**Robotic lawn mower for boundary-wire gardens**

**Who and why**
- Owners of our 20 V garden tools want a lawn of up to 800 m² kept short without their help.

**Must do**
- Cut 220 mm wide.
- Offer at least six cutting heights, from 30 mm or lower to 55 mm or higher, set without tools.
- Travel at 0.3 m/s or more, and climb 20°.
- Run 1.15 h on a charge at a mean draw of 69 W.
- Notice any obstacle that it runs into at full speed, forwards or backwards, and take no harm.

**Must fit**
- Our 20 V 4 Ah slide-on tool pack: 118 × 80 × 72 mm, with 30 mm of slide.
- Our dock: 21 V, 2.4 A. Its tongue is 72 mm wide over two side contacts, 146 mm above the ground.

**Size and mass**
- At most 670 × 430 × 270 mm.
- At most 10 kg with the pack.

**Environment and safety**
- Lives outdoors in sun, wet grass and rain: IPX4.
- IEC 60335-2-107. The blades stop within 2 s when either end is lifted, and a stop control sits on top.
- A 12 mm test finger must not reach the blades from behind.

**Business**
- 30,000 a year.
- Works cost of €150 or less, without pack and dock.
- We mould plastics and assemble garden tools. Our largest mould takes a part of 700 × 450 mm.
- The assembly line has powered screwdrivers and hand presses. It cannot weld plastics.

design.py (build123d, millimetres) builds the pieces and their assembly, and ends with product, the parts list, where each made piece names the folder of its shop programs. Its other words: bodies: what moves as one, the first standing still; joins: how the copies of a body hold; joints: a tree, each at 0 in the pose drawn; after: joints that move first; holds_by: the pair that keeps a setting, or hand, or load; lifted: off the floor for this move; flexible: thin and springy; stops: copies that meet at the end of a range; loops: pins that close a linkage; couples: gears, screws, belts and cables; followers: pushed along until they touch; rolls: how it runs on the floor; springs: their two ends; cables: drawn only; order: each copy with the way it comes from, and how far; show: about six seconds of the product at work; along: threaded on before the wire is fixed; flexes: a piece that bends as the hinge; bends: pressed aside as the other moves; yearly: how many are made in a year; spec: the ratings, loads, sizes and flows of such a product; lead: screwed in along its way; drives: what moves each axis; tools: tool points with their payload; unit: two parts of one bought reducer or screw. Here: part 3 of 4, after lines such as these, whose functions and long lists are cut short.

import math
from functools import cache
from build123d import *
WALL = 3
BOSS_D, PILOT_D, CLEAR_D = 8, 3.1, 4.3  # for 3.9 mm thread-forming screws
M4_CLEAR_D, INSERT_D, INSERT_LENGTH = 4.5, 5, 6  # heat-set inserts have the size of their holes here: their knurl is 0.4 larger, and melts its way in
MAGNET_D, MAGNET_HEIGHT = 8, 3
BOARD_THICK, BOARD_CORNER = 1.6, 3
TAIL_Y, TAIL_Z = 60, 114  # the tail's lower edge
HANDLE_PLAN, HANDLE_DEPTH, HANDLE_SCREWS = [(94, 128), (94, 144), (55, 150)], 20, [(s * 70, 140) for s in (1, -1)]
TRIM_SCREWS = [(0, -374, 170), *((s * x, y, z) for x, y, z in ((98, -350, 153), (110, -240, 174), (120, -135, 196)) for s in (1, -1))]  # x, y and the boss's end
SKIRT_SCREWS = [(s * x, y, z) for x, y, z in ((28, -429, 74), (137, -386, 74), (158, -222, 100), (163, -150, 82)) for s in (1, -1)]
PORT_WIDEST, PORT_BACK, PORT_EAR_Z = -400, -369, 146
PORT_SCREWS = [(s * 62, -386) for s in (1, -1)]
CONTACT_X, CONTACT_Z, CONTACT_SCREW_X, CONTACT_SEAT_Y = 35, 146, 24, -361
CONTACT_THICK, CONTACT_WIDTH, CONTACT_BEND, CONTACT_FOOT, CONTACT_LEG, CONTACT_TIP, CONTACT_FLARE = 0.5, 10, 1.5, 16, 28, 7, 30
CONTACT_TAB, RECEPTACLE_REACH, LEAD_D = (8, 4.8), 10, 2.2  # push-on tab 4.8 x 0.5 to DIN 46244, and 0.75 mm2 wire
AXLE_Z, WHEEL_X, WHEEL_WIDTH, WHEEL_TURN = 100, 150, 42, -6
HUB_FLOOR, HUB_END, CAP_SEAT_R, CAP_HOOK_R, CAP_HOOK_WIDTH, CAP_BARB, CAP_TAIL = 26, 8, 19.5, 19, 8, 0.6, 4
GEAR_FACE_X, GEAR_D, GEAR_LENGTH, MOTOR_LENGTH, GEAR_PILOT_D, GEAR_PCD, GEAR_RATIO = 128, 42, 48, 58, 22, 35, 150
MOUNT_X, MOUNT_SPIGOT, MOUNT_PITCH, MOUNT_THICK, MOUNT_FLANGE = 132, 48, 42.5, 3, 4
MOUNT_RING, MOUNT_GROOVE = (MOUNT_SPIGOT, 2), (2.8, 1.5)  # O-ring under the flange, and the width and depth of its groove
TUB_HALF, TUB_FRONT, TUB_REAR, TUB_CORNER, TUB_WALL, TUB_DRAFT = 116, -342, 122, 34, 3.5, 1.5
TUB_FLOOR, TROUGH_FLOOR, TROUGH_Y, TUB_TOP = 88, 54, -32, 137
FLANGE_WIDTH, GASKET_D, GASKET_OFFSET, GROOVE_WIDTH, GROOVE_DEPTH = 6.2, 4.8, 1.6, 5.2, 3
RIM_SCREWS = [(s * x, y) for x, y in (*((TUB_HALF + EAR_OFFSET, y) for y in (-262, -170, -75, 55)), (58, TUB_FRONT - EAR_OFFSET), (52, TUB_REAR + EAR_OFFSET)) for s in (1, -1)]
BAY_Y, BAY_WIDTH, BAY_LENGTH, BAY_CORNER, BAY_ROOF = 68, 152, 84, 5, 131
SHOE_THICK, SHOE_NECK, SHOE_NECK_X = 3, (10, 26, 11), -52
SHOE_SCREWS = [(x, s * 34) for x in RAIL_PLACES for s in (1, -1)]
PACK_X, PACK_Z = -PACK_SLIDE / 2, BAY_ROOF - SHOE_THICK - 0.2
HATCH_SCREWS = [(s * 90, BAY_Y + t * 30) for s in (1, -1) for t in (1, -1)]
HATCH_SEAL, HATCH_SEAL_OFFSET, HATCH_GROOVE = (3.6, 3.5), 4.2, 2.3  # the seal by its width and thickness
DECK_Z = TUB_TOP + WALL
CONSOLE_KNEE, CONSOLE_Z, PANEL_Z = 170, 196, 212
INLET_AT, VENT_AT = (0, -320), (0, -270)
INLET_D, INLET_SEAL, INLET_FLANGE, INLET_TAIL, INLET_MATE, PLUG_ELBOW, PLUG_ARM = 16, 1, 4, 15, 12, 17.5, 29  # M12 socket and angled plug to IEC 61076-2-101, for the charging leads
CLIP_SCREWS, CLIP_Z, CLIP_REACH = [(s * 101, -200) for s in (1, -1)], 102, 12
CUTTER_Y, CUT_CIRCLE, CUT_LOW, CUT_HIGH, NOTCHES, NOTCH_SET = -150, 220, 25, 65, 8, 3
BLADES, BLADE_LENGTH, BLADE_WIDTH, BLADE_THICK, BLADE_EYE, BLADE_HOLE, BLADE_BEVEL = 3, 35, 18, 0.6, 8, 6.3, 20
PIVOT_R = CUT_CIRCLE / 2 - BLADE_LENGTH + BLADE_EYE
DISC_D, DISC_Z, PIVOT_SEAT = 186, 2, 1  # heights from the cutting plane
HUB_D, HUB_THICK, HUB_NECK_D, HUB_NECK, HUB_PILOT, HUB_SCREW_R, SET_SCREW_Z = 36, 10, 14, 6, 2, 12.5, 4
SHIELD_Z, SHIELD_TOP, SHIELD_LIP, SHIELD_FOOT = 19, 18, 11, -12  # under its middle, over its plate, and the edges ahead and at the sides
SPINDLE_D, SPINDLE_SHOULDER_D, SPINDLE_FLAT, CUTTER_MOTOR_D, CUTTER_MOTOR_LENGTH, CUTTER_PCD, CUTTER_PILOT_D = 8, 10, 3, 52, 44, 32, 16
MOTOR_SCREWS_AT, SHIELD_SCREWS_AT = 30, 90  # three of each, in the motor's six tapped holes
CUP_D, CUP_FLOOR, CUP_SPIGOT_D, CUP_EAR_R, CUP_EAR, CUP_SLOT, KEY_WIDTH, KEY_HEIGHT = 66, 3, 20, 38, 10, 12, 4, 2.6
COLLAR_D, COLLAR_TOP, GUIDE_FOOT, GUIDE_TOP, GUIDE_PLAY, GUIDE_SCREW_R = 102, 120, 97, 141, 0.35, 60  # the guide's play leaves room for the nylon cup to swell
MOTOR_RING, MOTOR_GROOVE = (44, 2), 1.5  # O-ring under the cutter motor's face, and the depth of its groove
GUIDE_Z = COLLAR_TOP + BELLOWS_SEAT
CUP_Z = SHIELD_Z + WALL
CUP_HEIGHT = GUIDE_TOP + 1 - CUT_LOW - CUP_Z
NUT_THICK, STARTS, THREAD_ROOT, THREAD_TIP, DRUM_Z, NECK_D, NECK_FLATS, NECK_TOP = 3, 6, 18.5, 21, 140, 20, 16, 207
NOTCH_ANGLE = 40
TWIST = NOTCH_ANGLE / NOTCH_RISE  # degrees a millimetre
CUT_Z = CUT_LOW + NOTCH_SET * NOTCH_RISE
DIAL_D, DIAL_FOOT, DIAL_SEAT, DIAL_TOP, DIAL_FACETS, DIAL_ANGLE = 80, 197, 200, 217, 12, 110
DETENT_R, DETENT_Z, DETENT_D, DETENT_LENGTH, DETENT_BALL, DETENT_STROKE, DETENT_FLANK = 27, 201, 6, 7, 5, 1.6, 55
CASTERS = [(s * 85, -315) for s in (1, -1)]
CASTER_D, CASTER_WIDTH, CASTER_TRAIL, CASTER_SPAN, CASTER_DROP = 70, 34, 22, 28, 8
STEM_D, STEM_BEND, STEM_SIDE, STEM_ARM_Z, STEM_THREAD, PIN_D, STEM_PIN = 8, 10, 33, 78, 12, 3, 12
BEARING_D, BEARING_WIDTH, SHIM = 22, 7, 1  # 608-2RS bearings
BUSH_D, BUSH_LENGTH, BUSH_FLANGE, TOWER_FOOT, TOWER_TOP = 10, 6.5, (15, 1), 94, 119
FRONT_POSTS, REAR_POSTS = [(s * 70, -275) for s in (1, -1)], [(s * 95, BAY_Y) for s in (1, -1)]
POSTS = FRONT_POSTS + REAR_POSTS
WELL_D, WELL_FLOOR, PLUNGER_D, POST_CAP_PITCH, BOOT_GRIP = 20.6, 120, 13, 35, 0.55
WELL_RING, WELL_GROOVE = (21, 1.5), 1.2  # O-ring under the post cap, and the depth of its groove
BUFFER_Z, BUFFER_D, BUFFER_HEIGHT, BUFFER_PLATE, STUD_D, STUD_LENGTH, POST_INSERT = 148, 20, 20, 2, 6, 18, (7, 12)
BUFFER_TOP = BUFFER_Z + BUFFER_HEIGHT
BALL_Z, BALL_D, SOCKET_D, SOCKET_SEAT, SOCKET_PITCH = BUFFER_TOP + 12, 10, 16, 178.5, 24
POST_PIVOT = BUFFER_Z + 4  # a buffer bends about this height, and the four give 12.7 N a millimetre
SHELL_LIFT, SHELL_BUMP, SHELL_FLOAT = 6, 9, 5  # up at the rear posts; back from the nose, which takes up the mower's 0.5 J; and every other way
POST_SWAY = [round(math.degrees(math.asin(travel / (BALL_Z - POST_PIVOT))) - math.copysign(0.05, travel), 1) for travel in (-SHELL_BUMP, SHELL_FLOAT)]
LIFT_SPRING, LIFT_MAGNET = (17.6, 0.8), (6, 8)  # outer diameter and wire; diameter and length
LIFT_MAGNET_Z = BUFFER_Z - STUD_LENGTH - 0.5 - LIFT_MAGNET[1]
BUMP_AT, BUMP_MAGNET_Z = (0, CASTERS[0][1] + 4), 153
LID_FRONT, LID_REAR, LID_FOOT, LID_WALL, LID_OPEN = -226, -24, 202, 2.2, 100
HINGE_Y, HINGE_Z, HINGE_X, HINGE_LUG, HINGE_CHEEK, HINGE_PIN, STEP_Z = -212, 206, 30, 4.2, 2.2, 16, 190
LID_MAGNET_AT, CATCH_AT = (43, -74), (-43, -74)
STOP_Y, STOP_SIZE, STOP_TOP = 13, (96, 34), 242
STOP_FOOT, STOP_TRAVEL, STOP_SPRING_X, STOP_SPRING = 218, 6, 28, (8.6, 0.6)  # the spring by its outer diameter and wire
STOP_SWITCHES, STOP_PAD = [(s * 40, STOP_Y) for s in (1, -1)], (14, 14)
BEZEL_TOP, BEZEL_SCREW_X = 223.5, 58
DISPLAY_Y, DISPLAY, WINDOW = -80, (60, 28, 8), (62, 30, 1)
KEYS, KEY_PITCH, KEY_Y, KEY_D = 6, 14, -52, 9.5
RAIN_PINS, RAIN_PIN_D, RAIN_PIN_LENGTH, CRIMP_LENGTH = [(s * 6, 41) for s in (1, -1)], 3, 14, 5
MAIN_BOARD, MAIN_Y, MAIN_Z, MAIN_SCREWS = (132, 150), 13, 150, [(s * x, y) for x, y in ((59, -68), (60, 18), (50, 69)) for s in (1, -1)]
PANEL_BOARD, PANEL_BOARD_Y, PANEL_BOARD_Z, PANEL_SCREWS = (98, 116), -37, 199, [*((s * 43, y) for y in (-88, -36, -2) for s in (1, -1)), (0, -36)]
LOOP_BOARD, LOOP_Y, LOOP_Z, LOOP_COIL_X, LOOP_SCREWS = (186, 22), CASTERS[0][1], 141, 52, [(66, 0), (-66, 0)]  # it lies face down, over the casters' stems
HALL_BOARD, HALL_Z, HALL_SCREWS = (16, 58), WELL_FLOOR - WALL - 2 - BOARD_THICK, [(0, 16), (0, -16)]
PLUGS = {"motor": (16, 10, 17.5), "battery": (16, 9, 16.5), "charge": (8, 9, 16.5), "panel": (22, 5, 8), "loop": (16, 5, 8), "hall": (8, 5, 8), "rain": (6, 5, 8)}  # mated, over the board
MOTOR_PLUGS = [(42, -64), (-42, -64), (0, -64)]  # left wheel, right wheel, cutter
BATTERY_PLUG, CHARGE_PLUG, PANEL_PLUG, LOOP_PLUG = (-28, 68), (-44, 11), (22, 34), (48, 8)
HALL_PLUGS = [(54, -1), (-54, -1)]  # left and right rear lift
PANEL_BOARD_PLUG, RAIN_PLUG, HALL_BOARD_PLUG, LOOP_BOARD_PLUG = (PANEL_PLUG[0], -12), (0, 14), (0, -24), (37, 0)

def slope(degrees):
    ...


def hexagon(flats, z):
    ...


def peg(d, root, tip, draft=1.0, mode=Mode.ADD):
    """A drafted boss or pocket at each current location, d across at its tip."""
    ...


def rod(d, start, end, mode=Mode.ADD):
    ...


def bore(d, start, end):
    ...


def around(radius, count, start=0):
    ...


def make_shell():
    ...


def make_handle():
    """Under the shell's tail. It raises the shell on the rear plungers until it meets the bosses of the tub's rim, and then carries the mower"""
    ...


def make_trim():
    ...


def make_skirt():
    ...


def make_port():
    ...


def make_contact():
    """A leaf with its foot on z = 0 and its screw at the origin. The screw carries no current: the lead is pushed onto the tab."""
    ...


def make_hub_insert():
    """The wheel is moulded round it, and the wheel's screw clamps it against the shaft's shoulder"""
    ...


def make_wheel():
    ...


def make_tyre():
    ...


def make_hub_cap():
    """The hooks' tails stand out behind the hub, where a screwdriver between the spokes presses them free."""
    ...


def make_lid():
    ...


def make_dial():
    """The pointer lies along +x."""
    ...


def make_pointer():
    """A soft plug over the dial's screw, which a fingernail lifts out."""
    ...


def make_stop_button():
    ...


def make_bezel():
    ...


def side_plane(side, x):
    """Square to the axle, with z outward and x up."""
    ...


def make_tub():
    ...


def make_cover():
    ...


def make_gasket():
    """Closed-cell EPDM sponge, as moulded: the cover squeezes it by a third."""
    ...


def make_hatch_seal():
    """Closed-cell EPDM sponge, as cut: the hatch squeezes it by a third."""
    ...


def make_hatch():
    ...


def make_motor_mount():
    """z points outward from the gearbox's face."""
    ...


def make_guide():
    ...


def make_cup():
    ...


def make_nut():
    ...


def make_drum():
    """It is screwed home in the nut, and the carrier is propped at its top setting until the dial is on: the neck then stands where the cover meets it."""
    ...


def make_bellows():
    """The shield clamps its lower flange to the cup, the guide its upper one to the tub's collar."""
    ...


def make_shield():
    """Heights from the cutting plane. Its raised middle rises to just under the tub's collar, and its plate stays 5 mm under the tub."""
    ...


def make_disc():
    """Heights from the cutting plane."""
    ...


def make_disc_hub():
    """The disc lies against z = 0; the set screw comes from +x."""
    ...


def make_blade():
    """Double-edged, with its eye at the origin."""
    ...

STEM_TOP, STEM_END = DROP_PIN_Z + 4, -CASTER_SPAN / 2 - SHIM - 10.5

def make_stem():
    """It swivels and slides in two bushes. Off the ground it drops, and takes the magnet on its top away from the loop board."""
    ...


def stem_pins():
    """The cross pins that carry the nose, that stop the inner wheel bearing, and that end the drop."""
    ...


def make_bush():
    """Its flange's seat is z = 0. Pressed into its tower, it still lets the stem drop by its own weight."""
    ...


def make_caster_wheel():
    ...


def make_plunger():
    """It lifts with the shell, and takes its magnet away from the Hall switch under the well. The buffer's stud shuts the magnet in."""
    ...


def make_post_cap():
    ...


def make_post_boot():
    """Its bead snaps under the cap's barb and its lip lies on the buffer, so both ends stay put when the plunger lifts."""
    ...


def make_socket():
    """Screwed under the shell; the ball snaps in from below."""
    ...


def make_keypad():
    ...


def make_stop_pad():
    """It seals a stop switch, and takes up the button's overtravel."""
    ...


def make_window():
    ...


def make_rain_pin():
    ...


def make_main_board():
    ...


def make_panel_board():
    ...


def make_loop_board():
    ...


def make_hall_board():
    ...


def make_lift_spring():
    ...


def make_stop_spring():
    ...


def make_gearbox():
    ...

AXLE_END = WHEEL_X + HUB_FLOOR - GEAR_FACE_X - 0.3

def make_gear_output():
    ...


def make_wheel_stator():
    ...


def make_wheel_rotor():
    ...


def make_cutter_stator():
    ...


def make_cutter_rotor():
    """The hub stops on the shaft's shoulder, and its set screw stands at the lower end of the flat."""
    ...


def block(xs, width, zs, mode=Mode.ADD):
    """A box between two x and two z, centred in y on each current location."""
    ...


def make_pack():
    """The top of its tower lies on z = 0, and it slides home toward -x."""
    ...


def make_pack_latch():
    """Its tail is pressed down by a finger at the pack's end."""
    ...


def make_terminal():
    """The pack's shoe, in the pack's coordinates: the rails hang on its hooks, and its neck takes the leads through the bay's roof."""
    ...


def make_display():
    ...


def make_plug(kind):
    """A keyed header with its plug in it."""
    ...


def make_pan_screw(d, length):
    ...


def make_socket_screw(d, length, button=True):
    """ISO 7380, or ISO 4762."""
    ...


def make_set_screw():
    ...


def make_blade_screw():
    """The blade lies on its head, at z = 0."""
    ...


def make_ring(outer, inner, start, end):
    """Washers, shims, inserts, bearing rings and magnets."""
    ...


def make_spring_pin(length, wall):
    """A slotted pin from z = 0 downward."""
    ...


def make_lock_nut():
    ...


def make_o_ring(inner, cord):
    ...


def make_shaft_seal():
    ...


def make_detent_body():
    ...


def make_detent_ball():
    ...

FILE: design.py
@cache
def make_buffer_foot():
    with BuildPart() as foot:
        rod(STUD_D, -STUD_LENGTH, 0)
        chamfer(foot.edges().group_by(Axis.Z)[0], 0.7)
        rod(BUFFER_D, 0, BUFFER_PLATE)
    return foot.part


@cache
def make_buffer():
    with BuildPart() as rubber:
        rod(BUFFER_D, BUFFER_PLATE, BUFFER_HEIGHT - BUFFER_PLATE)
        bore(STUD_D + 3.4, BUFFER_HEIGHT - STUD_D - 1, BUFFER_HEIGHT)
    return rubber.part


@cache
def make_buffer_top():
    with BuildPart() as top:
        rod(BUFFER_D, BUFFER_HEIGHT - BUFFER_PLATE, BUFFER_HEIGHT)
        rod(STUD_D + 3.4, BUFFER_HEIGHT - STUD_D - 1, BUFFER_HEIGHT)
        bore(STUD_D, BUFFER_HEIGHT - STUD_D, BUFFER_HEIGHT)
    return top.part


@cache
def make_ball_stud():
    """Its collar bears on z = 0."""
    with BuildPart() as stud:
        rod(STUD_D, 0.5 - STUD_D, BALL_Z - BUFFER_TOP)
        chamfer(stud.edges().group_by(Axis.Z)[0], 0.7)
        extrude(hexagon(10, 0), amount=3)
        with Locations((0, 0, BALL_Z - BUFFER_TOP)):
            Sphere(BALL_D / 2)
    return stud.part


def make_inlet():
    """Its flange's seat is z = 0, and the plug comes from +z."""
    with BuildPart() as inlet:
        rod(INLET_D + 4, 0, INLET_FLANGE)
        rod(INLET_D, -INLET_TAIL, 0)
        bore(INLET_MATE, INLET_FLANGE - 9, INLET_FLANGE)
        rod(8.4, INLET_FLANGE - 9, INLET_FLANGE - 0.5)  # the keyed insert with its four contacts
    return inlet.part


def make_inlet_nut():
    with BuildPart() as nut:
        extrude(hexagon(INLET_D + 3, -3), amount=3)
        bore(INLET_D, -3, 0)
    return nut.part


def make_lead_plug():
    """Its coupling ring bears on z = 0, and its leads leave toward +y."""
    with BuildPart() as plug:
        rod(INLET_MATE, -8.5, 0)
        bore(8.7, -8.5, 0)
        rod(20, 0, 5.5)
        rod(14, 5.5, PLUG_ELBOW + 7)
        with Locations(Plane(origin=(0, 0, PLUG_ELBOW), z_dir=(0, 1, 0))):
            peg(9, 0, PLUG_ARM, 3)
    return plug.part


@cache
def make_receptacle():
    """It grips the tab that lies on z = 0 and ends at -x; the lead is crimped across its end."""
    length, width = CONTACT_TAB
    with BuildPart() as receptacle:
        block((-RECEPTACLE_REACH, -0.5), width + 1, (-0.4, 0))
        block((-length, -0.5), width + 1, (-0.4, CONTACT_THICK + 0.4))
        block((-length, 0), width + 0.1, (0.1, CONTACT_THICK - 0.1), Mode.SUBTRACT)  # the tab springs its floor and its two lips apart
        block((-length, 0), 1.2, (0, 2), Mode.SUBTRACT)
        with Locations(Plane(origin=(-RECEPTACLE_REACH, 0, CONTACT_THICK / 2), z_dir=(0, 1, 0))):
            rod(LEAD_D + 0.8, -3, 3)
            bore(LEAD_D, -3, 3)
    return receptacle.part


@cache
def make_crimp_socket():
    """The pin's end lies at z = 0, between two sprung jaws."""
    with BuildPart() as socket:
        rod(RAIN_PIN_D + 0.8, -0.5, 5.5)
        rod(2.2, -CRIMP_LENGTH, 0)
        bore(RAIN_PIN_D - 0.1, 0, 5.5)
        with Locations((0, 0, 3)):
            Box(0.6, 2 * RAIN_PIN_D, 5, mode=Mode.SUBTRACT)
    return socket.part


@cache
def make_cable_clip():
    """A P-clip with its screw at the origin and its loop toward +x."""
    with BuildPart() as clip:
        with BuildSketch(Plane.XZ):
            with Locations((CLIP_REACH, 5.2)):
                Circle(5.2)
            with Locations((-5, 0)):
                Rectangle(CLIP_REACH + 5, 2.4, align=Align.MIN)
            with Locations((CLIP_REACH, 5.2)):
                Circle(4, mode=Mode.SUBTRACT)
        extrude(amount=5, both=True)
        bore(CLEAR_D, 0, 2.4)
    return clip.part


# Places

FLIP = Rot(180, 0, 0)
SIDES = (1, -1)  # left, right
AT_GEARBOX = [Location(side_plane(s, GEAR_FACE_X)) for s in SIDES]
AT_WHEEL = [Location(side_plane(s, WHEEL_X)) * Rot(0, 0, s * WHEEL_TURN) for s in SIDES]
AT_CUTTER = Pos(0, CUTTER_Y, CUT_Z)
AT_CUP = AT_CUTTER * Pos(0, 0, CUP_Z)
AT_SPINDLE = AT_CUTTER * Rot(0, 0, -90)
AT_DIAL = Pos(0, CUTTER_Y) * Rot(0, 0, DIAL_ANGLE)
AT_BLADES = [AT_SPINDLE * Rot(0, 0, 360 * k / BLADES) * Pos(PIVOT_R, 0) for k in range(BLADES)]
AT_CASTER_WHEEL = [Location(Plane.YZ.shift_origin((0, y + CASTER_TRAIL, CASTER_D / 2)).offset(x)) for x, y in CASTERS]
AT_BEARINGS = [at * Pos(0, 0, z) for at in AT_CASTER_WHEEL for z in (CASTER_SPAN / 2 - BEARING_WIDTH, -CASTER_SPAN / 2)]
AT_STEM_ENDS = [at * FLIP * Pos(0, 0, CASTER_SPAN / 2) for at in AT_CASTER_WHEEL]
AT_CONTACTS = [Location(Plane(origin=(s * CONTACT_SCREW_X, CONTACT_SEAT_Y, CONTACT_Z), x_dir=(s, 0, 0), z_dir=(0, 1, 0))) for s in SIDES]
AT_INLET = Pos(*INLET_AT, TUB_FLOOR - INLET_SEAL) * FLIP
AT_PACK = Pos(PACK_X, BAY_Y, PACK_Z)
AT_LOOP = Pos(0, LOOP_Y, LOOP_Z + BOARD_THICK) * FLIP
TAB_ROOT = CONTACT_X - CONTACT_SCREW_X - CONTACT_FOOT
AT_MAIN = Pos(0, MAIN_Y, MAIN_Z + BOARD_THICK)
MOUNT_HOLES = [(s * MOUNT_PITCH / 2, t * MOUNT_PITCH / 2) for s in SIDES for t in SIDES]

if __name__ == "__main__":
    screw, small_screw, button_screw = make_pan_screw(3.9, 13), make_pan_screw(2.9, 9.5), make_socket_screw(4, 12)
    magnet, insert = make_ring(MAGNET_D, 0, 0, MAGNET_HEIGHT), make_ring(INSERT_D, 4, -INSERT_LENGTH, 0)
    hall_board, lift_spring, stop_spring = make_hall_board(), make_lift_spring(), make_stop_spring()
    assembly = Compound(children=[
        Pos() * make_tub(),  # Tub-1
        Pos(0, 0, TUB_TOP - GROOVE_DEPTH + GASKET_D / 2) * make_gasket(),  # Rim gasket-1
        Pos() * make_cover(),  # Cover-1
        *[Pos(*p, DECK_Z) * screw for p in RIM_SCREWS],  # Rim screw
        AT_INLET * make_inlet(),  # Charging inlet-1
        AT_INLET * make_ring(INLET_D + 4, INLET_D, -INLET_SEAL, 0),  # Inlet seal-1
        AT_INLET * Pos(0, 0, -INLET_SEAL - TUB_WALL) * make_inlet_nut(),  # Inlet nut-1
        AT_INLET * Pos(0, 0, INLET_FLANGE) * make_lead_plug(),  # Lead plug-1
        Pos(*VENT_AT, DECK_Z) * make_ring(12, 0, 0, 0.3),  # Vent membrane-1
        *[at * make_motor_mount() for at in AT_GEARBOX],  # Motor mount
        *[at * Pos(0, 0, MOUNT_X - GEAR_FACE_X + MOUNT_GROOVE[1] / 2) * make_o_ring(*MOUNT_RING) for at in AT_GEARBOX],  # Mount O-ring
        *[at * Pos(0, 0, 9.3) * FLIP * make_shaft_seal() for at in AT_GEARBOX],  # Shaft seal
        *[at * Pos(*p, MOUNT_X - GEAR_FACE_X + MOUNT_FLANGE) * screw for at in AT_GEARBOX for p in MOUNT_HOLES],  # Mount screw
        *[at * Pos(*p, MOUNT_THICK) * make_ring(7, 4.1, 0, 1) for at in AT_GEARBOX for p in around(GEAR_PCD / 2, 4, 45)],  # Screw seal
        *[at * Pos(*p, MOUNT_THICK + 1) * make_socket_screw(4, 10, False) for at in AT_GEARBOX for p in around(GEAR_PCD / 2, 4, 45)],  # Gearbox screw
        *[at * make_gearbox() for at in AT_GEARBOX],  # Gearbox
        *[at * Rot(0, 0, s * WHEEL_TURN) * make_gear_output() for s, at in zip(SIDES, AT_GEARBOX)],  # Gearbox output
        *[at * make_wheel_stator() for at in AT_GEARBOX],  # Wheel motor stator
        *[at * make_wheel_rotor() for at in AT_GEARBOX],  # Wheel motor rotor
        *[at * make_wheel() for at in AT_WHEEL],  # Wheel
        *[at * make_hub_insert() for at in AT_WHEEL],  # Hub insert
        *[at * make_tyre() for at in AT_WHEEL],  # Tyre
        *[at * Pos(0, 0, HUB_FLOOR) * make_ring(25, 5.3, 0, 1.2) for at in AT_WHEEL],  # Wheel washer
        *[at * Pos(0, 0, HUB_FLOOR + 1.2) * make_socket_screw(5, 12) for at in AT_WHEEL],  # Wheel screw
        *[at * make_hub_cap() for at in AT_WHEEL],  # Hub cap
        Pos(0, CUTTER_Y) * make_guide(),  # Cup guide-1
        *[Pos(x, CUTTER_Y + y, GUIDE_Z + WALL) * screw for x, y in around(GUIDE_SCREW_R, 4, 45)],  # Guide screw
        Pos(0, CUTTER_Y) * make_bellows(),  # Cutter bellows-1
        AT_CUP * make_cup(),  # Motor cup-1
        AT_CUP * Pos(0, 0, CUP_HEIGHT) * make_nut(),  # Height nut-1
        *[AT_CUP * Pos(*p, CUP_HEIGHT + NUT_THICK) * small_screw for p in around(CUP_EAR_R, 2)],  # Nut screw
        AT_DIAL * make_drum(),  # Height drum-1
        Pos(0, CUTTER_Y, DIAL_SEAT - 1.3) * make_o_ring(NECK_D, 2),  # Drum O-ring-1
        AT_DIAL * make_dial(),  # Height dial-1
        AT_DIAL * Pos(0, 0, NECK_TOP + WALL) * screw,  # Dial screw-1
        AT_DIAL * make_pointer(),  # Dial cap-1
        Pos(0, CUTTER_Y + DETENT_R, DETENT_Z) * make_detent_body(),  # Detent body-1
        Pos(0, CUTTER_Y + DETENT_R, DETENT_Z) * make_detent_ball(),  # Detent ball-1
        AT_CUP * Pos(0, 0, CUP_FLOOR) * make_cutter_stator(),  # Cutter motor stator-1
        AT_SPINDLE * Pos(0, 0, CUP_Z + CUP_FLOOR) * make_cutter_rotor(),  # Cutter motor rotor-1
        AT_CUP * Pos(0, 0, CUP_FLOOR - MOTOR_GROOVE / 2) * make_o_ring(*MOTOR_RING),  # Motor O-ring-1
        AT_CUTTER * make_shield(),  # Blade shield-1
        *[AT_CUP * Pos(*p) * FLIP * make_socket_screw(4, 10) for p in around(CUTTER_PCD / 2, 3, MOTOR_SCREWS_AT)],  # Motor screw
        *[AT_CUTTER * Pos(*p, SHIELD_Z) * FLIP * button_screw for p in around(CUTTER_PCD / 2, 3, SHIELD_SCREWS_AT)],  # Shield screw
        AT_SPINDLE * Pos(0, 0, DISC_Z + WALL) * make_disc_hub(),  # Disc hub-1
        AT_SPINDLE * Pos(SPINDLE_FLAT + 10, 0, DISC_Z + WALL + SET_SCREW_Z) * Rot(0, 90, 0) * make_set_screw(),  # Set screw-1
        AT_SPINDLE * make_disc(),  # Cutter disc-1
        *[AT_SPINDLE * Pos(*p, DISC_Z) * FLIP * button_screw for p in around(HUB_SCREW_R, BLADES, 180 / BLADES)],  # Disc screw
        *[at * Pos(0, 0, PIVOT_SEAT) * FLIP * insert for at in AT_BLADES],  # Disc insert
        *[at * make_blade() for at in AT_BLADES],  # Blade
        *[at * make_blade_screw() for at in AT_BLADES],  # Blade screw
        *[Pos(*p) * make_stem() for p in CASTERS],  # Caster stem
        *[Pos(*p) * at * make_bush() for p in CASTERS for at in (Pos(0, 0, TOWER_FOOT) * FLIP, Pos(0, 0, TOWER_TOP))],  # Stem bush
        *[Pos(*p, TOWER_FOOT - BUSH_FLANGE[1]) * make_ring(14, 8.1, -SHIM, 0) for p in CASTERS],  # Thrust washer
        *[Pos(*p, STEM_TOP) * magnet for p in CASTERS],  # Caster magnet
        *[Pos(*p) * at * Pos(0, 0, STEM_PIN / 2) * make_spring_pin(STEM_PIN, 0.6) for p in CASTERS for at in stem_pins()],  # Stem pin
        *[at * make_ring(12.5, STEM_D, 0, BEARING_WIDTH) for at in AT_BEARINGS],  # Bearing inner ring
        *[at * make_ring(BEARING_D, 12.9, 0, BEARING_WIDTH) for at in AT_BEARINGS],  # Bearing outer ring
        *[at * make_ring(11, 8.2, BEARING_WIDTH - CASTER_SPAN, -BEARING_WIDTH) for at in AT_STEM_ENDS],  # Bearing spacer

        *[at * make_ring(12, 8.1, 0, SHIM) for at in AT_STEM_ENDS],  # Stem shim
        *[at * Pos(0, 0, SHIM) * make_lock_nut() for at in AT_STEM_ENDS],  # Stem nut
        *[at * make_caster_wheel() for at in AT_CASTER_WHEEL],  # Caster wheel
        AT_PACK * make_pack(),  # Battery-1
        AT_PACK * make_pack_latch(),  # Battery latch-1
        AT_PACK * make_terminal(),  # Battery terminal-1
        *[Pos(PACK_X + x, BAY_Y + y, BAY_ROOF - SHOE_THICK) * FLIP * small_screw for x, y in SHOE_SCREWS],  # Terminal screw
        Pos() * make_hatch(),  # Battery hatch-1
        Pos(0, 0, TROUGH_FLOOR - HATCH_GROOVE) * make_hatch_seal(),  # Hatch seal-1
        *[Pos(*p, TROUGH_FLOOR) * FLIP * insert for p in HATCH_SCREWS],  # Hatch insert
        *[Pos(*p, TROUGH_FLOOR - HATCH_GROOVE - WALL) * FLIP * button_screw for p in HATCH_SCREWS],  # Hatch screw
        Pos(0, MAIN_Y, MAIN_Z) * make_main_board(),  # Main board-1
        *[AT_MAIN * Pos(*p) * small_screw for p in MAIN_SCREWS],  # Main board screw
        AT_LOOP * make_loop_board(),  # Loop board-1
        *[Pos(x, LOOP_Y + y, LOOP_Z + BOARD_THICK) * small_screw for x, y in LOOP_SCREWS],  # Loop board screw
        *[Pos(*p, HALL_Z) * hall_board for p in REAR_POSTS],  # Hall board
        *[Pos(*p) * Pos(*q, HALL_Z + BOARD_THICK) * small_screw for p in REAR_POSTS for q in HALL_SCREWS],  # Hall board screw
        Pos(0, PANEL_BOARD_Y, PANEL_BOARD_Z) * make_panel_board(),  # Panel board-1
        *[Pos(*p, PANEL_BOARD_Z) * FLIP * small_screw for p in PANEL_SCREWS],  # Panel board screw
        *[AT_MAIN * Pos(*p) * make_plug("motor") for p in MOTOR_PLUGS],  # Motor plug
        AT_MAIN * Pos(*BATTERY_PLUG) * make_plug("battery"),  # Battery plug-1
        AT_MAIN * Pos(*CHARGE_PLUG) * make_plug("charge"),  # Charge plug-1
        Pos(*RAIN_PLUG, PANEL_BOARD_Z) * FLIP * make_plug("rain"),  # Rain plug-1
        *[at * make_plug("panel") for at in (AT_MAIN * Pos(*PANEL_PLUG), Pos(*PANEL_BOARD_PLUG, PANEL_BOARD_Z) * FLIP)],  # Panel plug
        *[at * make_plug("loop") for at in (AT_MAIN * Pos(*LOOP_PLUG), AT_LOOP * Pos(*LOOP_BOARD_PLUG, BOARD_THICK))],  # Loop plug
        *[at * make_plug("hall") for at in (*(AT_MAIN * Pos(*p) for p in HALL_PLUGS), *(Pos(*p) * Pos(*HALL_BOARD_PLUG, HALL_Z + BOARD_THICK) for p in REAR_POSTS))],  # Hall plug
        *[Pos(x, y, CLIP_Z) * Rot(0, 0, 180 * (x > 0)) * make_cable_clip() for x, y in CLIP_SCREWS],  # Cable clip
        *[Pos(*p, CLIP_Z + 2.4) * screw for p in CLIP_SCREWS],  # Clip screw
        Pos(0, DISPLAY_Y, PANEL_BOARD_Z + BOARD_THICK) * make_display(),  # Display-1
        Pos(0, DISPLAY_Y, PANEL_Z - WINDOW[2]) * make_window(),  # Display window-1
        Pos(0, KEY_Y) * make_keypad(),  # Keypad-1
        *[Pos(*p, PANEL_Z) * make_rain_pin() for p in RAIN_PINS],  # Rain pin
        *[Pos(*p, PANEL_Z - RAIN_PIN_LENGTH) * make_crimp_socket() for p in RAIN_PINS],  # Rain socket
        Pos(0, STOP_Y) * make_stop_button(),  # Stop button-1
        *[Pos(*p) * make_stop_pad() for p in STOP_SWITCHES],  # Stop pad
        *[Pos(s * STOP_SPRING_X, STOP_Y, PANEL_Z) * stop_spring for s in SIDES],  # Stop spring
        Pos(0, STOP_Y) * make_bezel(),  # Stop bezel-1
        *[Pos(s * BEZEL_SCREW_X, STOP_Y, PANEL_Z + WALL) * small_screw for s in SIDES],  # Bezel screw
        Pos() * make_lid(),  # Lid-1
        *[Pos(*p, PANEL_Z + 1) * magnet for p in (LID_MAGNET_AT, CATCH_AT)],  # Lid magnet
        Pos(*CATCH_AT, PANEL_Z - MAGNET_HEIGHT) * magnet,  # Catch magnet-1
        *[Pos(s * (HINGE_X - HINGE_PIN / 2), HINGE_Y, HINGE_Z) * Rot(0, -s * 90, 0) * make_spring_pin(HINGE_PIN, 0.25) for s in SIDES],  # Hinge pin
        *[Pos(*p) * make_plunger() for p in REAR_POSTS],  # Lift plunger
        *[Pos(*p, LIFT_MAGNET_Z) * make_ring(LIFT_MAGNET[0], 0, 0, LIFT_MAGNET[1]) for p in REAR_POSTS],  # Lift magnet
        *[Pos(*p, WELL_FLOOR + WALL) * lift_spring for p in REAR_POSTS],  # Lift spring
        *[Pos(*p, DECK_Z - WELL_GROOVE / 2) * make_o_ring(*WELL_RING) for p in REAR_POSTS],  # Post O-ring
        *[Pos(*p) * make_post_cap() for p in REAR_POSTS],  # Post cap
        *[Pos(x, y + s * POST_CAP_PITCH / 2, DECK_Z + WALL) * small_screw for x, y in REAR_POSTS for s in SIDES],  # Post cap screw
        *[Pos(*p, BUFFER_Z) * make_ring(POST_INSERT[0], STUD_D, -POST_INSERT[1], 0) for p in POSTS],  # Post insert
        *[Pos(*p, BUFFER_Z) * make_buffer_foot() for p in POSTS],  # Buffer foot
        *[Pos(*p, BUFFER_Z) * make_buffer() for p in POSTS],  # Buffer
        *[Pos(*p, BUFFER_Z) * make_buffer_top() for p in POSTS],  # Buffer top
        *[Pos(*p, BUFFER_TOP) * make_ball_stud() for p in POSTS],  # Ball stud
        *[Pos(*p) * make_post_boot() for p in REAR_POSTS],  # Post boot
        *[Pos(*p) * make_socket() for p in POSTS],  # Post socket
        *[Pos(x + s * SOCKET_PITCH / 2, y, SOCKET_SEAT - WALL) * FLIP * small_screw for x, y in POSTS for s in SIDES],  # Socket screw
        Pos() * make_shell(),  # Shell-1
        Pos(*BUMP_AT, BUMP_MAGNET_Z) * magnet,  # Bump magnet-1
        Pos() * make_handle(),  # Handle-1
        *[Pos(*p, TAIL_Z - TUB_WALL) * FLIP * screw for p in HANDLE_SCREWS],  # Handle screw
        Pos() * make_trim(),  # Trim-1
        *[Pos(x, y, z - WALL) * FLIP * small_screw for x, y, z in TRIM_SCREWS],  # Trim screw
        Pos() * make_port(),  # Charging port-1
        *[Pos(*p, PORT_EAR_Z - 3) * FLIP * screw for p in PORT_SCREWS],  # Port screw
        *[at * make_contact() for at in AT_CONTACTS],  # Charging contact
        *[at * Pos(TAB_ROOT, 0) * make_receptacle() for at in AT_CONTACTS],  # Contact receptacle
        *[at * Pos(0, 0, CONTACT_THICK) * small_screw for at in AT_CONTACTS],  # Contact screw
        Pos() * make_skirt(),  # Skirt-1
        *[Pos(x, y, z - WALL) * FLIP * screw for x, y, z in SKIRT_SCREWS],  # Skirt screw
    ])


def each(name, *numbers):
    """Copies of a piece: 1 to n for one number, else those numbered."""
    return [f"{name}-{k}" for k in (range(1, numbers[0] + 1) if len(numbers) == 1 else numbers)]


def put(copies, way, travel=40):
    return {"put": [copies] if isinstance(copies, str) else copies, "from": list(way), "travel": travel}


def made(folder, material, finish, **more):
    return {"folder": folder, "material": material, "finish": finish, **more}


def tapped(d, pitch, places, start, end):
    return [{"male": False, "d": d, "pitch": pitch, "from": [x, y, start], "to": [x, y, end]} for x, y in places]


def cable(d, finish, *corners, cores=1):
    """A cable along straight runs, bent at each corner; a corner is (x, y, z) on the chassis, or (x, y, z, body)."""
    points, bodies = [Vector(c[:3]) for c in corners], [c[3] if len(c) > 3 else "chassis" for c in corners]
    ways = [(b - a).normalized() for a, b in zip(points, points[1:])]
    through = [(bodies[0], points[0], ways[0])]
    for body, point, before, after in zip(bodies[1:], points[1:], ways, ways[1:]):
        reach = 3.4 * d * slope(before.get_angle(after) / 2)
        through += [(body, point - before * reach, before), (body, point + after * reach, after)]
    through.append((bodies[-1], points[-1], ways[-1]))
    apart = [b for a, b in zip([None, *through], through) if a is None or (a[1] - b[1]).length > 1]
    return {"d": d, "cores": cores, "finish": finish, "through": [[body, [round(v, 2) for v in point], [round(v, 3) for v in way]] for body, point, way in apart]}


UP, DOWN, FRONT, REAR = (0, 0, 1), (0, 0, -1), (0, -1, 0), (0, 1, 0)
X_AXIS, Z_AXIS, ACROSS_STEM = [1, 0, 0], [0, 0, 1], tuple(-Vector(STEM_SIDE, CASTER_TRAIL).normalized())
SHELL_DOWN = {"shell lift": 0}
NAMED_SIDES = ((1, "left", 1), (2, "right", -1))
GEARMOTOR = f"brushless planetary gearbox motor 42 mm, 20 V 16 W, {GEAR_RATIO}:1, 32 rpm, 3 N m, Hall sensors, two output ball bearings"
CUTTER_MOTOR = "brushless motor 52 mm, 20 V, 50 W at the shaft, 3.4 A, 3100 rpm, Hall sensors, two sealed ball bearings"
INLET = "circular connector M12 A, 4 pins, panel, front mount, with sealing ring and nut, 4 A a pin, IP67"
BUFFER = "rubber buffer mount 20 x 20 M6, stud 18 mm and tapped hole, chloroprene, 55 Shore A"
BATTERY = "lithium-ion slide-on tool battery pack in a hard case, with rails and latch, 20 V 4 Ah, 5S2P, with protection board and thermistor"
DETENT = "smooth ball plunger 6 x 7, stainless, 7 to 13 N"
BIG, SMALL = {"bought": "TAPPING 3.9x13", "finish": "stainless steel"}, {"bought": "TAPPING 2.9x9.5", "finish": "stainless steel"}
MAGNET = {"bought": "MAGNET 8x3"}
BLACK, TEAL = "#1b1b1d plastic", "#0f8fa3 plastic"
plug = lambda name, grams: {"bought": name, "material": "PA6", "finish": "white plastic", "grams": grams}
BOARD_FRONT, CLIP_X, CLIP_EYE, ARCH_Z = MAIN_Y - MAIN_BOARD[1] / 2, CLIP_SCREWS[0][0] - CLIP_REACH, CLIP_Z + 5.2, 192
MOTOR_TOP, CUP_TOP = CUT_Z + CUP_Z + CUP_FLOOR + CUTTER_MOTOR_LENGTH, CUT_Z + CUP_Z + CUP_HEIGHT


def into_plug(kind, at, z, shift=0):
    """The last two corners of a cable that comes down into a plug of the main board."""
    x, y = at[0] + shift, MAIN_Y + at[1]
    return [(x, y, z), (x, y, MAIN_Z + BOARD_THICK + PLUGS[kind][2])]


def nose_run(side, shift, z):
    """Back from the nose through a cable clip, and up past the main board's front edge."""
    x, riser, high = side * (CLIP_X + shift), side * (54 + 2 * shift), CLIP_EYE + 12
    return [(x, -240, CLIP_EYE), (x, -170, CLIP_EYE), (x, -120, high), (riser, BOARD_FRONT - 12, high), (riser, BOARD_FRONT - 12, z)]


def wheel_lead(side, at):
    """Out of the motor's end face, so that it leads the way through the tub's seat, and up past the main board's front edge."""
    end, y, x, riser = GEAR_FACE_X - GEAR_LENGTH - MOTOR_LENGTH, -12, side * 7.5, (at[0], BOARD_FRONT - 20)
    return [(side * end, y, AXLE_Z), (x, y, AXLE_Z), (x, -50, AXLE_Z + 2), (*riser, AXLE_Z + 5), (*riser, ARCH_Z), *into_plug("motor", at, ARCH_Z)]


def cutter_lead(x):
    """Out of the cup, and through a loop that gives the carrier its travel."""
    out, low = CUTTER_Y + 25.5, GUIDE_TOP - 8
    return [(x, out - 2, MOTOR_TOP, "cutter carrier"), (x, out, CUP_TOP - 5, "cutter carrier"), (x, out + 27, CUP_TOP - 5, "cutter carrier"), (x, out + 27, low),
            (x, BOARD_FRONT - 12, low), (x, BOARD_FRONT - 12, ARCH_Z), *into_plug("motor", MOTOR_PLUGS[2], ARCH_Z, x)]


def battery_lead(shift):
    """Along the bay's roof, and up behind the main board."""
    x, y, z, back = BATTERY_PLUG[0] + shift, BAY_Y - shift, BAY_ROOF + SHOE_NECK[2] - 3, MAIN_Y + BATTERY_PLUG[1] + 16
    return [(PACK_X + SHOE_NECK_X + SHOE_NECK[0] / 2, y, z), (x, y, z), (x, back, z), (x, back, 181), *into_plug("battery", BATTERY_PLUG, 181, shift)]


def hall_lead(k):
    (x, y), side, low = REAR_POSTS[k], SIDES[k], TUB_TOP - 5
    y, riser = y + HALL_BOARD_PLUG[1], (side * (MAIN_BOARD[0] / 2 + 3), MAIN_Y + HALL_PLUGS[k][1])
    return [(x, y, HALL_Z + BOARD_THICK + PLUGS["hall"][2]), (x, y, low), (*riser, low), (*riser, 170), *into_plug("hall", HALL_PLUGS[k], 170)]


def panel_lead():
    """Folded twice, 280 mm long: the cover lifts 240 mm, or lies beside the tub, with it plugged in."""
    (x, y), top, pitch = PANEL_BOARD_PLUG, PANEL_BOARD_Z - PLUGS["panel"][2], 10.4
    high = top - pitch / 2
    return [(x, y, top), (x, y, high), (x, 76, high), (x, 76, high - pitch), (x, y - 16, high - pitch), (x, y - 16, high - 2 * pitch), *into_plug("panel", PANEL_PLUG, high - 2 * pitch)]


def pigtail(side):
    """From a contact's tab, through a bight that lets the shell float, to the plug under the tub's nose."""
    x, y, low = side * (CONTACT_SCREW_X + TAB_ROOT - RECEPTACLE_REACH), CONTACT_SEAT_Y + CONTACT_THICK / 2, TUB_FLOOR - INLET_SEAL - INLET_FLANGE - PLUG_ELBOW
    return [(x, y, CONTACT_Z, "shell"), (x, y, 112, "shell"), (x, y - 22, 92), (side * 1.3, y - 22, low), (side * 1.3, INLET_AT[1] - PLUG_ARM, low)]


def inlet_lead(side):
    x, y = INLET_AT
    return [(x + side * 2, y, TUB_FLOOR - INLET_SEAL + INLET_TAIL), (x + side * 2, y, 115), (-40 + side * 2, -275, 112), *nose_run(-1, -side * 1.3, 184), *into_plug("charge", CHARGE_PLUG, 184, side * 2)]


product = {
    "name": "Robotic lawn mower, 20 V, 220 mm cut",
    "yearly": 30000,
    "pieces": {
        "Shell": made("shell", "ASA", TEAL),
        "Trim": made("trim", "ASA", "#555d64 plastic"),
        "Skirt": made("skirt", "PP", BLACK),
        "Handle": made("handle", "PP-GF30", BLACK),
        "Charging port": made("port", "ASA", BLACK),
        "Charging contact": made("contact", "phosphor bronze", "nickel"),
        "Lid": made("lid", "PC", "clear"),
        "Height dial": made("dial", "ASA", "#6f8590 plastic"),
        "Dial cap": made("pointer", "rubber EPDM", "#33393e rubber"),
        "Stop button": made("stop_button", "ASA", "#c8191c plastic"),
        "Stop bezel": made("bezel", "ASA", BLACK),
        "Stop spring": made("stop_spring", "stainless steel 304", "stainless steel"),
        "Keypad": made("keypad", "silicone", "#c8484c rubber"),
        "Stop pad": made("stop_pad", "silicone", "black rubber"),
        "Display window": made("window", "PC", "clear"),
        "Rain pin": made("rain_pin", "stainless steel 304", "stainless steel"),
        "Wheel": made("wheel", "PP-GF30", BLACK),
        "Hub insert": made("hub_insert", "sintered steel", "blackened steel"),
        "Tyre": made("tyre", "rubber EPDM", "black rubber"),
        "Hub cap": made("hub_cap", "ASA", "#727476 plastic"),
        "Tub": made("tub", "PP-GF30", BLACK),
        "Cover": made("cover", "PC-ABS", "#26272a plastic"),
        "Rim gasket": made("gasket", "foam", "light grey rubber"),
        "Battery hatch": made("hatch", "PP-GF30", BLACK),
        "Hatch seal": made("hatch_seal", "foam", "black rubber"),
        "Motor mount": made("motor_mount", "PA6-GF30", BLACK),
        "Cup guide": made("guide", "acetal (POM)", BLACK),
        "Motor cup": made("cup", "PA6-GF30", BLACK),
        "Height nut": made("nut", "PA6", BLACK),
        "Height drum": made("drum", "acetal (POM)", "white plastic"),
        "Cutter bellows": made("bellows", "rubber EPDM", "black rubber"),
        "Blade shield": made("shield", "PP-GF30", BLACK),
        "Cutter disc": made("disc", "PA6-GF30", "#2c2d30 plastic"),
        "Disc hub": made("disc_hub", "aluminium 6061-T6", "aluminium", threads=[*tapped(4, 0.7, around(HUB_SCREW_R, BLADES, 180 / BLADES), 0, HUB_THICK), {"male": False, "d": 4, "pitch": 0.7, "from": [HUB_D / 2, 0, SET_SCREW_Z], "to": [SPINDLE_D / 2, 0, SET_SCREW_Z]}]),
        "Blade": made("blade", "stainless steel 420", "stainless steel"),
        "Caster stem": made("stem", "structural steel S355", "zinc steel"),
        "Stem bush": made("bush", "acetal (POM)", "dark grey plastic"),
        "Caster wheel": made("caster_wheel", "PA6", "#3a3c40 plastic"),
        "Lift plunger": made("plunger", "PA6", "white plastic"),
        "Lift spring": made("lift_spring", "stainless steel 304", "stainless steel"),
        "Post cap": made("post_cap", "acetal (POM)", BLACK),
        "Post boot": made("post_boot", "rubber EPDM", "black rubber"),
        "Post socket": made("socket", "TPU", "black rubber"),
        "Main board": made("main_board", "FR4", "green"),
        "Panel board": made("panel_board", "FR4", "green"),
        "Loop board": made("loop_board", "FR4", "green"),
        "Hall board": made("hall_board", "FR4", "green"),
        "Gearbox": {"bought": GEARMOTOR, "material": "steel", "finish": "steel", "grams": 250, "threads": tapped(4, 0.7, around(GEAR_PCD / 2, 4, 45), 0, -9)},
        "Gearbox output": {"bought": GEARMOTOR, "material": "steel", "finish": "steel", "grams": 130, "threads": tapped(5, 0.8, [(0, 0)], AXLE_END, AXLE_END - 13)},
        "Wheel motor stator": {"bought": GEARMOTOR, "material": "steel and copper", "finish": "blackened steel", "grams": 260},
        "Wheel motor rotor": {"bought": GEARMOTOR, "material": "steel", "finish": "steel", "grams": 70},
        "Cutter motor stator": {"bought": CUTTER_MOTOR, "material": "steel and copper", "finish": "aluminium", "grams": 330, "threads": tapped(4, 0.7, around(CUTTER_PCD / 2, 6, MOTOR_SCREWS_AT), 0, 8)},
        "Cutter motor rotor": {"bought": CUTTER_MOTOR, "material": "steel", "finish": "steel", "grams": 115},
        "Battery": {"bought": BATTERY, "material": "cells in a PC-ABS case", "finish": "dark grey plastic", "grams": 678},
        "Battery latch": {"bought": BATTERY, "material": "acetal (POM)", "finish": "red plastic", "grams": 2, "flexible": True},
        "Battery terminal": {"bought": "slide-on shoe for 20 V tool packs, with rails, four blades and leads, 20 A", "material": "PA6 and brass", "finish": "black plastic", "grams": 48},
        "Display": {"bought": "graphic LCD module 128 x 48, 3.3 V, I2C, with backlight", "material": "glass", "finish": "#8fb5ad plastic", "grams": 16},
        "Detent body": {"bought": DETENT, "material": "stainless steel", "finish": "stainless steel", "grams": 0.5},
        "Detent ball": {"bought": DETENT, "material": "hardened steel", "finish": "stainless steel", "grams": 0.5},
        "Motor plug": plug("Micro-Fit 3.0 header with plug, 2 x 4, 8 A", 3),
        "Battery plug": plug("JST VH header with plug, 4-way, 10 A", 3),
        "Charge plug": plug("JST VH header with plug, 2-way, 10 A", 1.5),
        "Panel plug": plug("JST PH header with plug, 10-way", 1.2),
        "Loop plug": plug("JST PH header with plug, 7-way", 0.9),
        "Hall plug": plug("JST PH header with plug, 3-way", 0.4),
        "Rain plug": plug("JST PH header with plug, 2-way", 0.3),
        "Contact receptacle": {"bought": "locking push-on flag receptacle 4.8 x 0.5, 0.75 mm2", "material": "phosphor bronze", "finish": "tin", "grams": 0.4, "flexible": True},
        "Rain socket": {"bought": "sprung crimp socket for a 3 mm pin, 0.25 mm2", "material": "brass", "finish": "tin", "grams": 0.3, "flexible": True},
        "Cable clip": {"bought": "nylon P-clip 8 mm, 10 wide, M4, black", "material": "pa6", "finish": "black plastic", "grams": 0.75},
        "Charging inlet": {"bought": INLET, "material": "brass, nickel plated", "finish": "nickel", "grams": 21,
                           "threads": [{"male": True, "d": INLET_D, "pitch": 1.5, "from": [0, 0, 0], "to": [0, 0, -INLET_TAIL]}, *tapped(INLET_MATE, 1, [(0, 0)], INLET_FLANGE, INLET_FLANGE - 9)]},
        "Inlet seal": {"bought": INLET, "material": "rubber", "finish": "black rubber", "grams": 0.15},
        "Inlet nut": {"bought": INLET, "material": "brass, nickel plated", "finish": "nickel", "grams": 2.8, "threads": tapped(INLET_D, 1.5, [(0, 0)], 0, -3)},
        "Lead plug": {"bought": "circular plug M12 A, 4 pins, angled, with coupling ring, moulded onto two leads of 0.75 mm2, IP67", "material": "PA6 and brass", "finish": "black plastic", "grams": 18,
                      "threads": [{"male": True, "d": INLET_MATE, "pitch": 1, "from": [0, 0, 0], "to": [0, 0, -8.5]}]},
        "Buffer foot": {"bought": BUFFER, "material": "zinc steel", "finish": "zinc steel", "grams": 8.6, "threads": [{"male": True, "d": STUD_D, "pitch": 1, "from": [0, 0, 0], "to": [0, 0, -STUD_LENGTH]}]},
        "Buffer": {"bought": BUFFER, "material": "rubber CR", "finish": "black rubber", "grams": 6},
        "Buffer top": {"bought": BUFFER, "material": "zinc steel", "finish": "zinc steel", "grams": 5.8, "threads": tapped(STUD_D, 1, [(0, 0)], BUFFER_HEIGHT, BUFFER_HEIGHT - STUD_D)},
        "Ball stud": {"bought": "ball stud 10 mm, short M6 thread with locking patch, hexagon 10", "material": "mild steel", "finish": "zinc steel", "grams": 8,
                      "threads": [{"male": True, "d": STUD_D, "pitch": 1, "from": [0, 0, 0], "to": [0, 0, 0.5 - STUD_D]}]},
        "Post insert": {"bought": "INSERT M6x12"},
        "Thrust washer": {"bought": "shim ring 8 x 14 x 1", "material": "stainless steel", "finish": "stainless steel", "grams": 0.8},
        "Lift magnet": {"bought": "MAGNET 6x8"},
        "Motor screw": {"bought": "ISO7380 M4x10 with locking patch", "finish": "stainless steel"},
        "Vent membrane": {"bought": "self-adhesive ePTFE vent patch 12 mm", "material": "PET", "finish": "white plastic", "grams": 0.05},
        "Shaft seal": {"bought": "rotary shaft seal 12 x 22 x 7, type AS, nbr", "material": "rubber", "finish": "black rubber", "grams": 4.1},
        "Mount O-ring": {"bought": "ORING 48x2"},
        "Drum O-ring": {"bought": "ORING 20x2"},
        "Motor O-ring": {"bought": "ORING 44x2"},
        "Screw seal": {"bought": "bonded sealing washer M4, 4.1 x 7 x 1, stainless with a nitrile lip", "material": "stainless steel", "finish": "stainless steel", "grams": 0.15},
        "Post O-ring": {"bought": "ORING 21x1.5"},
        "Bearing inner ring": {"bought": "BEARING 608, 2RS"},
        "Bearing outer ring": {"bought": "BEARING 608, 2RS"},
        "Stem pin": {"bought": "slotted spring pin ISO 8752 3 x 12, heavy duty, 6.32 kN", "material": "spring steel", "finish": "zinc steel", "grams": 0.393, "flexible": True},
        "Bearing spacer": {"bought": "spacer sleeve for 608 bearings, 8.2 x 11 x 14", "material": "mild steel", "finish": "zinc steel", "grams": 4.6},
        "Stem shim": {"bought": "shim ring 8 x 12 x 1", "material": "stainless steel", "finish": "stainless steel", "grams": 0.5},
        "Stem nut": {"bought": "ISO7040 M8"},
        "Wheel washer": {"bought": "large or penny washer M5, 25 x 1.2, zinc steel", "material": "mild steel", "finish": "zinc steel", "grams": 4.4},
        "Wheel screw": {"bought": "ISO7380 M5x12 with locking patch", "finish": "stainless steel"},
        "Gearbox screw": {"bought": "ISO4762 M4x10 with locking patch", "finish": "stainless steel"},
        "Set screw": {"bought": "ISO4026 M4x10 with locking patch", "finish": "stainless steel"},
        "Blade screw": {"bought": "mower blade shoulder screw M4 x 6, shoulder 6 x 1, with locking patch", "material": "stainless steel", "finish": "stainless steel", "grams": 2.1,
                        "threads": [{"male": True, "d": 4, "pitch": 0.7, "from": [0, 0, PIVOT_SEAT], "to": [0, 0, PIVOT_SEAT + INSERT_LENGTH]}]},
        "Hinge pin": {"bought": "slotted spring pin ISO 13337 3 x 16, light duty, 3.5 kN", "material": "spring steel", "finish": "zinc steel", "grams": 0.26, "flexible": True},
        **{name: {"bought": "INSERT M4x6"} for name in ("Disc insert", "Hatch insert")},
        **{f"{name} magnet": MAGNET for name in ("Caster", "Lid", "Catch", "Bump")},
        **{f"{name} screw": {"bought": "ISO7380 M4x12 with locking patch", "finish": "stainless steel"} for name in ("Shield", "Disc", "Hatch")},
        **{f"{name} screw": BIG for name in ("Rim", "Mount", "Guide", "Dial", "Clip", "Port", "Skirt", "Handle")},
        **{f"{name} screw": SMALL for name in ("Nut", "Terminal", "Main board", "Loop board", "Hall board", "Panel board", "Bezel", "Post cap", "Socket", "Trim", "Contact")},
    },
    "bodies": {
        "chassis": ["Tub-1"],
        **{f"{side} wheel": [f"{name}-{k}" for name in ("Gearbox output", "Wheel", "Hub insert", "Tyre", "Wheel washer", "Wheel screw", "Hub cap")] for k, side, _ in NAMED_SIDES},
        **{f"{side} rotor": [f"Wheel motor rotor-{k}"] for k, side, _ in NAMED_SIDES},
        "cutter carrier": ["Motor cup-1", "Height nut-1", *each("Nut screw", 2), "Cutter motor stator-1", "Motor O-ring-1", "Blade shield-1", *each("Motor screw", 3), *each("Shield screw", 3)],
        "cutter": ["Cutter motor rotor-1", "Disc hub-1", "Set screw-1", "Cutter disc-1", *each("Disc screw", BLADES), *each("Disc insert", BLADES), *each("Blade screw", BLADES)],
        **{f"blade {k}": [f"Blade-{k}"] for k in range(1, BLADES + 1)},
        "dial": ["Height drum-1", "Height dial-1", "Dial screw-1", "Dial cap-1"],
        "detent": ["Detent ball-1"],
        **{f"{side} caster": [*(f"{name}-{k}" for name in ("Caster stem", "Thrust washer", "Caster magnet", "Bearing spacer", "Stem shim", "Stem nut")), *each("Stem pin", 3 * k - 2, 3 * k - 1, 3 * k),
                               *each("Bearing inner ring", 2 * k - 1, 2 * k)] for k, side, _ in NAMED_SIDES},
        **{f"{side} caster wheel": [f"Caster wheel-{k}", *each("Bearing outer ring", 2 * k - 1, 2 * k)] for k, side, _ in NAMED_SIDES},
        "lid": ["Lid-1", *each("Lid magnet", 2)],
        "stop button": ["Stop button-1"],
        **{f"{side} plunger": [f"Lift plunger-{k}", f"Lift magnet-{k}", *(f"{name}-{k + 2}" for name in ("Post insert", "Buffer foot", "Buffer"))] for k, side, _ in NAMED_SIDES},
        **{f"post head {k}": [f"Buffer top-{k}", f"Ball stud-{k}"] for k in range(1, 5)},
        "shell": ["Shell-1", "Trim-1", "Skirt-1", "Handle-1", "Charging port-1", "Bump magnet-1", *each("Post socket", 4), *each("Socket screw", 8), *each("Trim screw", len(TRIM_SCREWS)), *each("Port screw", 2),
                  *each("Charging contact", 2), *each("Contact receptacle", 2), *each("Contact screw", 2), *each("Skirt screw", len(SKIRT_SCREWS)), *each("Handle screw", 2)],
    },
    "joins": [
        *([f"Tyre-{k}", f"Wheel-{k}", "press"] for k in (1, 2)),
        *([f"Hub cap-{k}", f"Wheel-{k}", "snap"] for k in (1, 2)),
        *([f"Shaft seal-{k}", f"Motor mount-{k}", "press"] for k in (1, 2)),
        *([f"Wheel-{k}", f"Hub insert-{k}", "overmould"] for k in (1, 2)),
        *([f"Bearing outer ring-{k}", f"Caster wheel-{(k + 1) // 2}", "press"] for k in range(1, 5)),
        *([copy, "Tub-1", "press"] for copy in each("Stem bush", 4)),
        *([f"Stem pin-{k}", f"Caster stem-{(k + 2) // 3}", "press"] for k in range(1, 7)),
        *([f"Caster magnet-{k}", f"Caster stem-{k}", "glue"] for k in (1, 2)),
        *([copy, "Cutter disc-1", "press"] for copy in each("Disc insert", BLADES)),  # knurled inserts, set in hot, as are the hatch's and the posts'
        *([copy, "Tub-1", "press"] for copy in each("Hatch insert", 4)),
        *([copy, "Cover-1", "press"] for copy in each("Hinge pin", 2)),
        *([copy, "Cover-1", "glue"] for copy in ("Display window-1", "Vent membrane-1", "Catch magnet-1", "Detent body-1", *each("Rain pin", 2))),
        *([f"Rain socket-{k}", f"Rain pin-{k}", "clamp"] for k in (1, 2)),
        ["Dial cap-1", "Height dial-1", "press"],
        *([copy, "Lid-1", "glue"] for copy in each("Lid magnet", 2)), ["Bump magnet-1", "Shell-1", "glue"],
        *([f"Post insert-{k}", "Cover-1" if k < 3 else f"Lift plunger-{k - 2}", "press"] for k in range(1, 5)),
        *([f"Post boot-{k}", f"Post cap-{k}", "snap"] for k in (1, 2)),
        *([f"Contact receptacle-{k}", f"Charging contact-{k}", "clamp"] for k in (1, 2)),
        ["Battery latch-1", "Battery terminal-1", "snap"],
        *([copy, "Main board-1", "solder"] for copy in (*each("Motor plug", 3), "Battery plug-1", "Charge plug-1", "Panel plug-1", "Loop plug-1", *each("Hall plug", 2))),
        *([copy, "Panel board-1", "solder"] for copy in ("Panel plug-2", "Rain plug-1", "Display-1")), ["Loop plug-2", "Loop board-1", "solder"],
        *([f"Hall plug-{k + 2}", f"Hall board-{k}", "solder"] for k in (1, 2)),
    ],
    "joints": [
        *({"name": f"{side} {part}", "type": "hinge", "on": "chassis", "moves": f"{side} {part}", "at": [s * x, 0, AXLE_Z], "axis": X_AXIS}
          for _, side, s in NAMED_SIDES for part, x in (("wheel", GEAR_FACE_X), ("rotor", GEAR_FACE_X - GEAR_LENGTH))),
        {"name": "dial", "type": "hinge", "on": "chassis", "moves": "dial", "at": [0, CUTTER_Y, DIAL_SEAT], "axis": Z_AXIS,
         "range": [(NOTCH_SET + 1 - NOTCHES) * NOTCH_ANGLE, NOTCH_SET * NOTCH_ANGLE], "holds_by": ["Detent ball-1", "Height dial-1"]},
        {"name": "detent", "type": "slide", "on": "chassis", "moves": "detent", "at": [0, CUTTER_Y + DETENT_R, DETENT_Z], "axis": Z_AXIS, "range": [-DETENT_STROKE, 0]},
        {"name": "cutting height", "type": "slide", "on": "chassis", "moves": "cutter carrier", "at": [0, CUTTER_Y, GUIDE_Z], "axis": Z_AXIS, "range": [CUT_LOW - CUT_Z, CUT_HIGH - CUT_Z]},
        {"name": "cutter", "type": "hinge", "on": "cutter carrier", "moves": "cutter", "at": [0, CUTTER_Y, CUT_Z + CUP_Z], "axis": Z_AXIS},
        *({"name": f"blade {k}", "type": "hinge", "on": "cutter", "moves": f"blade {k}", "at": list(at.position), "axis": Z_AXIS} for k, at in enumerate(AT_BLADES, 1)),
        *({"name": f"{side} caster", "type": "turn-slide", "on": "chassis", "moves": f"{side} caster", "at": [*CASTERS[k - 1], TOWER_FOOT], "axis": Z_AXIS, "range": [-CASTER_DROP, 0], "lifted": True, "holds_by": "load"}
          for k, side, _ in NAMED_SIDES),
        *({"name": f"{side} caster wheel", "type": "hinge", "on": f"{side} caster", "moves": f"{side} caster wheel", "at": list(AT_CASTER_WHEEL[k - 1].position), "axis": X_AXIS} for k, side, _ in NAMED_SIDES),
        {"name": "lid", "type": "hinge", "on": "chassis", "moves": "lid", "at": [0, HINGE_Y, HINGE_Z], "axis": X_AXIS, "range": [0, LID_OPEN],
         "holds_by": "hand"},  # two magnets hold it shut, and its weight holds it open past centre
        {"name": "stop button", "type": "slide", "on": "chassis", "moves": "stop button", "at": [0, STOP_Y, BEZEL_TOP], "axis": list(DOWN), "range": [0, STOP_TRAVEL]},
        *({"name": "shell lift" if k == 1 else "right plunger", "type": "slide", "on": "chassis", "moves": f"{side} plunger", "at": [*REAR_POSTS[k - 1], DECK_Z], "axis": Z_AXIS, "range": [0, SHELL_LIFT],
           "after": {"shell float": 0}} for k, side, _ in NAMED_SIDES),
        *({"name": "shell float" if k == 1 else f"post {k}", "type": "hinge", "on": on, "moves": f"post head {k}", "at": [*POSTS[k - 1], POST_PIVOT], "axis": X_AXIS, "range": POST_SWAY, "flexes": f"Buffer-{k}",
           "after": SHELL_DOWN} for k, on in enumerate(("chassis", "chassis", "left plunger", "right plunger"), 1)),  # the posts bend sideways too
        {"name": "shell socket", "type": "hinge", "on": "post head 1", "moves": "shell", "at": [*POSTS[0], BALL_Z], "axis": X_AXIS, "range": [-angle for angle in reversed(POST_SWAY)],
         "after": SHELL_DOWN},  # a ball that snaps into its socket, like the other three
    ],
    "loops": [{"between": [f"post head {k}", "shell"], "at": [*POSTS[k - 1], BALL_Z], "axis": X_AXIS, "type": "ball"} for k in (2, 3, 4)],
    "stops": [
        {"joint": "lid", "at": 0, "between": ["Lid-1", "Cover-1"]},
        {"joint": "lid", "at": LID_OPEN, "between": ["Lid-1", "Cover-1"]},
        {"joint": "stop button", "at": 0, "between": ["Stop button-1", "Stop bezel-1"]},
        {"joint": "stop button", "at": STOP_TRAVEL, "between": ["Stop button-1", "Cover-1"]},
        {"joint": "dial", "at": NOTCH_SET * NOTCH_ANGLE, "between": ["Height dial-1", "Cover-1"]},
        {"joint": "dial", "at": (NOTCH_SET + 1 - NOTCHES) * NOTCH_ANGLE, "between": ["Height dial-1", "Cover-1"]},
        *({"joint": "shell float", "at": angle, "between": ["Shell-1", "Cover-1"]} for angle in POST_SWAY),
        *(stop for k, side, _ in NAMED_SIDES for stop in ({"joint": f"{side} caster.slide", "at": 0, "between": [f"Thrust washer-{k}", f"Stem bush-{2 * k - 1}"]},
                                                         {"joint": f"{side} caster.slide", "at": -CASTER_DROP, "between": [f"Stem pin-{3 * k}", f"Stem bush-{2 * k}"]})),
        {"joint": "shell lift", "at": 0, "between": ["Lift plunger-1", "Cover-1"]},
        {"joint": "shell lift", "at": SHELL_LIFT, "between": ["Lift plunger-1", "Post cap-1"]},
    ],

    "couples": [
        *({"follows": f"{side} rotor", "drive": f"{side} wheel", "ratio": GEAR_RATIO, "between": [f"Wheel motor rotor-{k}", f"Gearbox output-{k}"], "unit": True} for k, side, _ in NAMED_SIDES),
        {"follows": "cutting height", "drive": "dial", "ratio": -1 / TWIST, "between": ["Height nut-1", "Height drum-1"], "starts": STARTS},
    ],
    "followers": [{"joint": "detent", "between": ["Detent ball-1", "Height dial-1"], "toward": 1}],
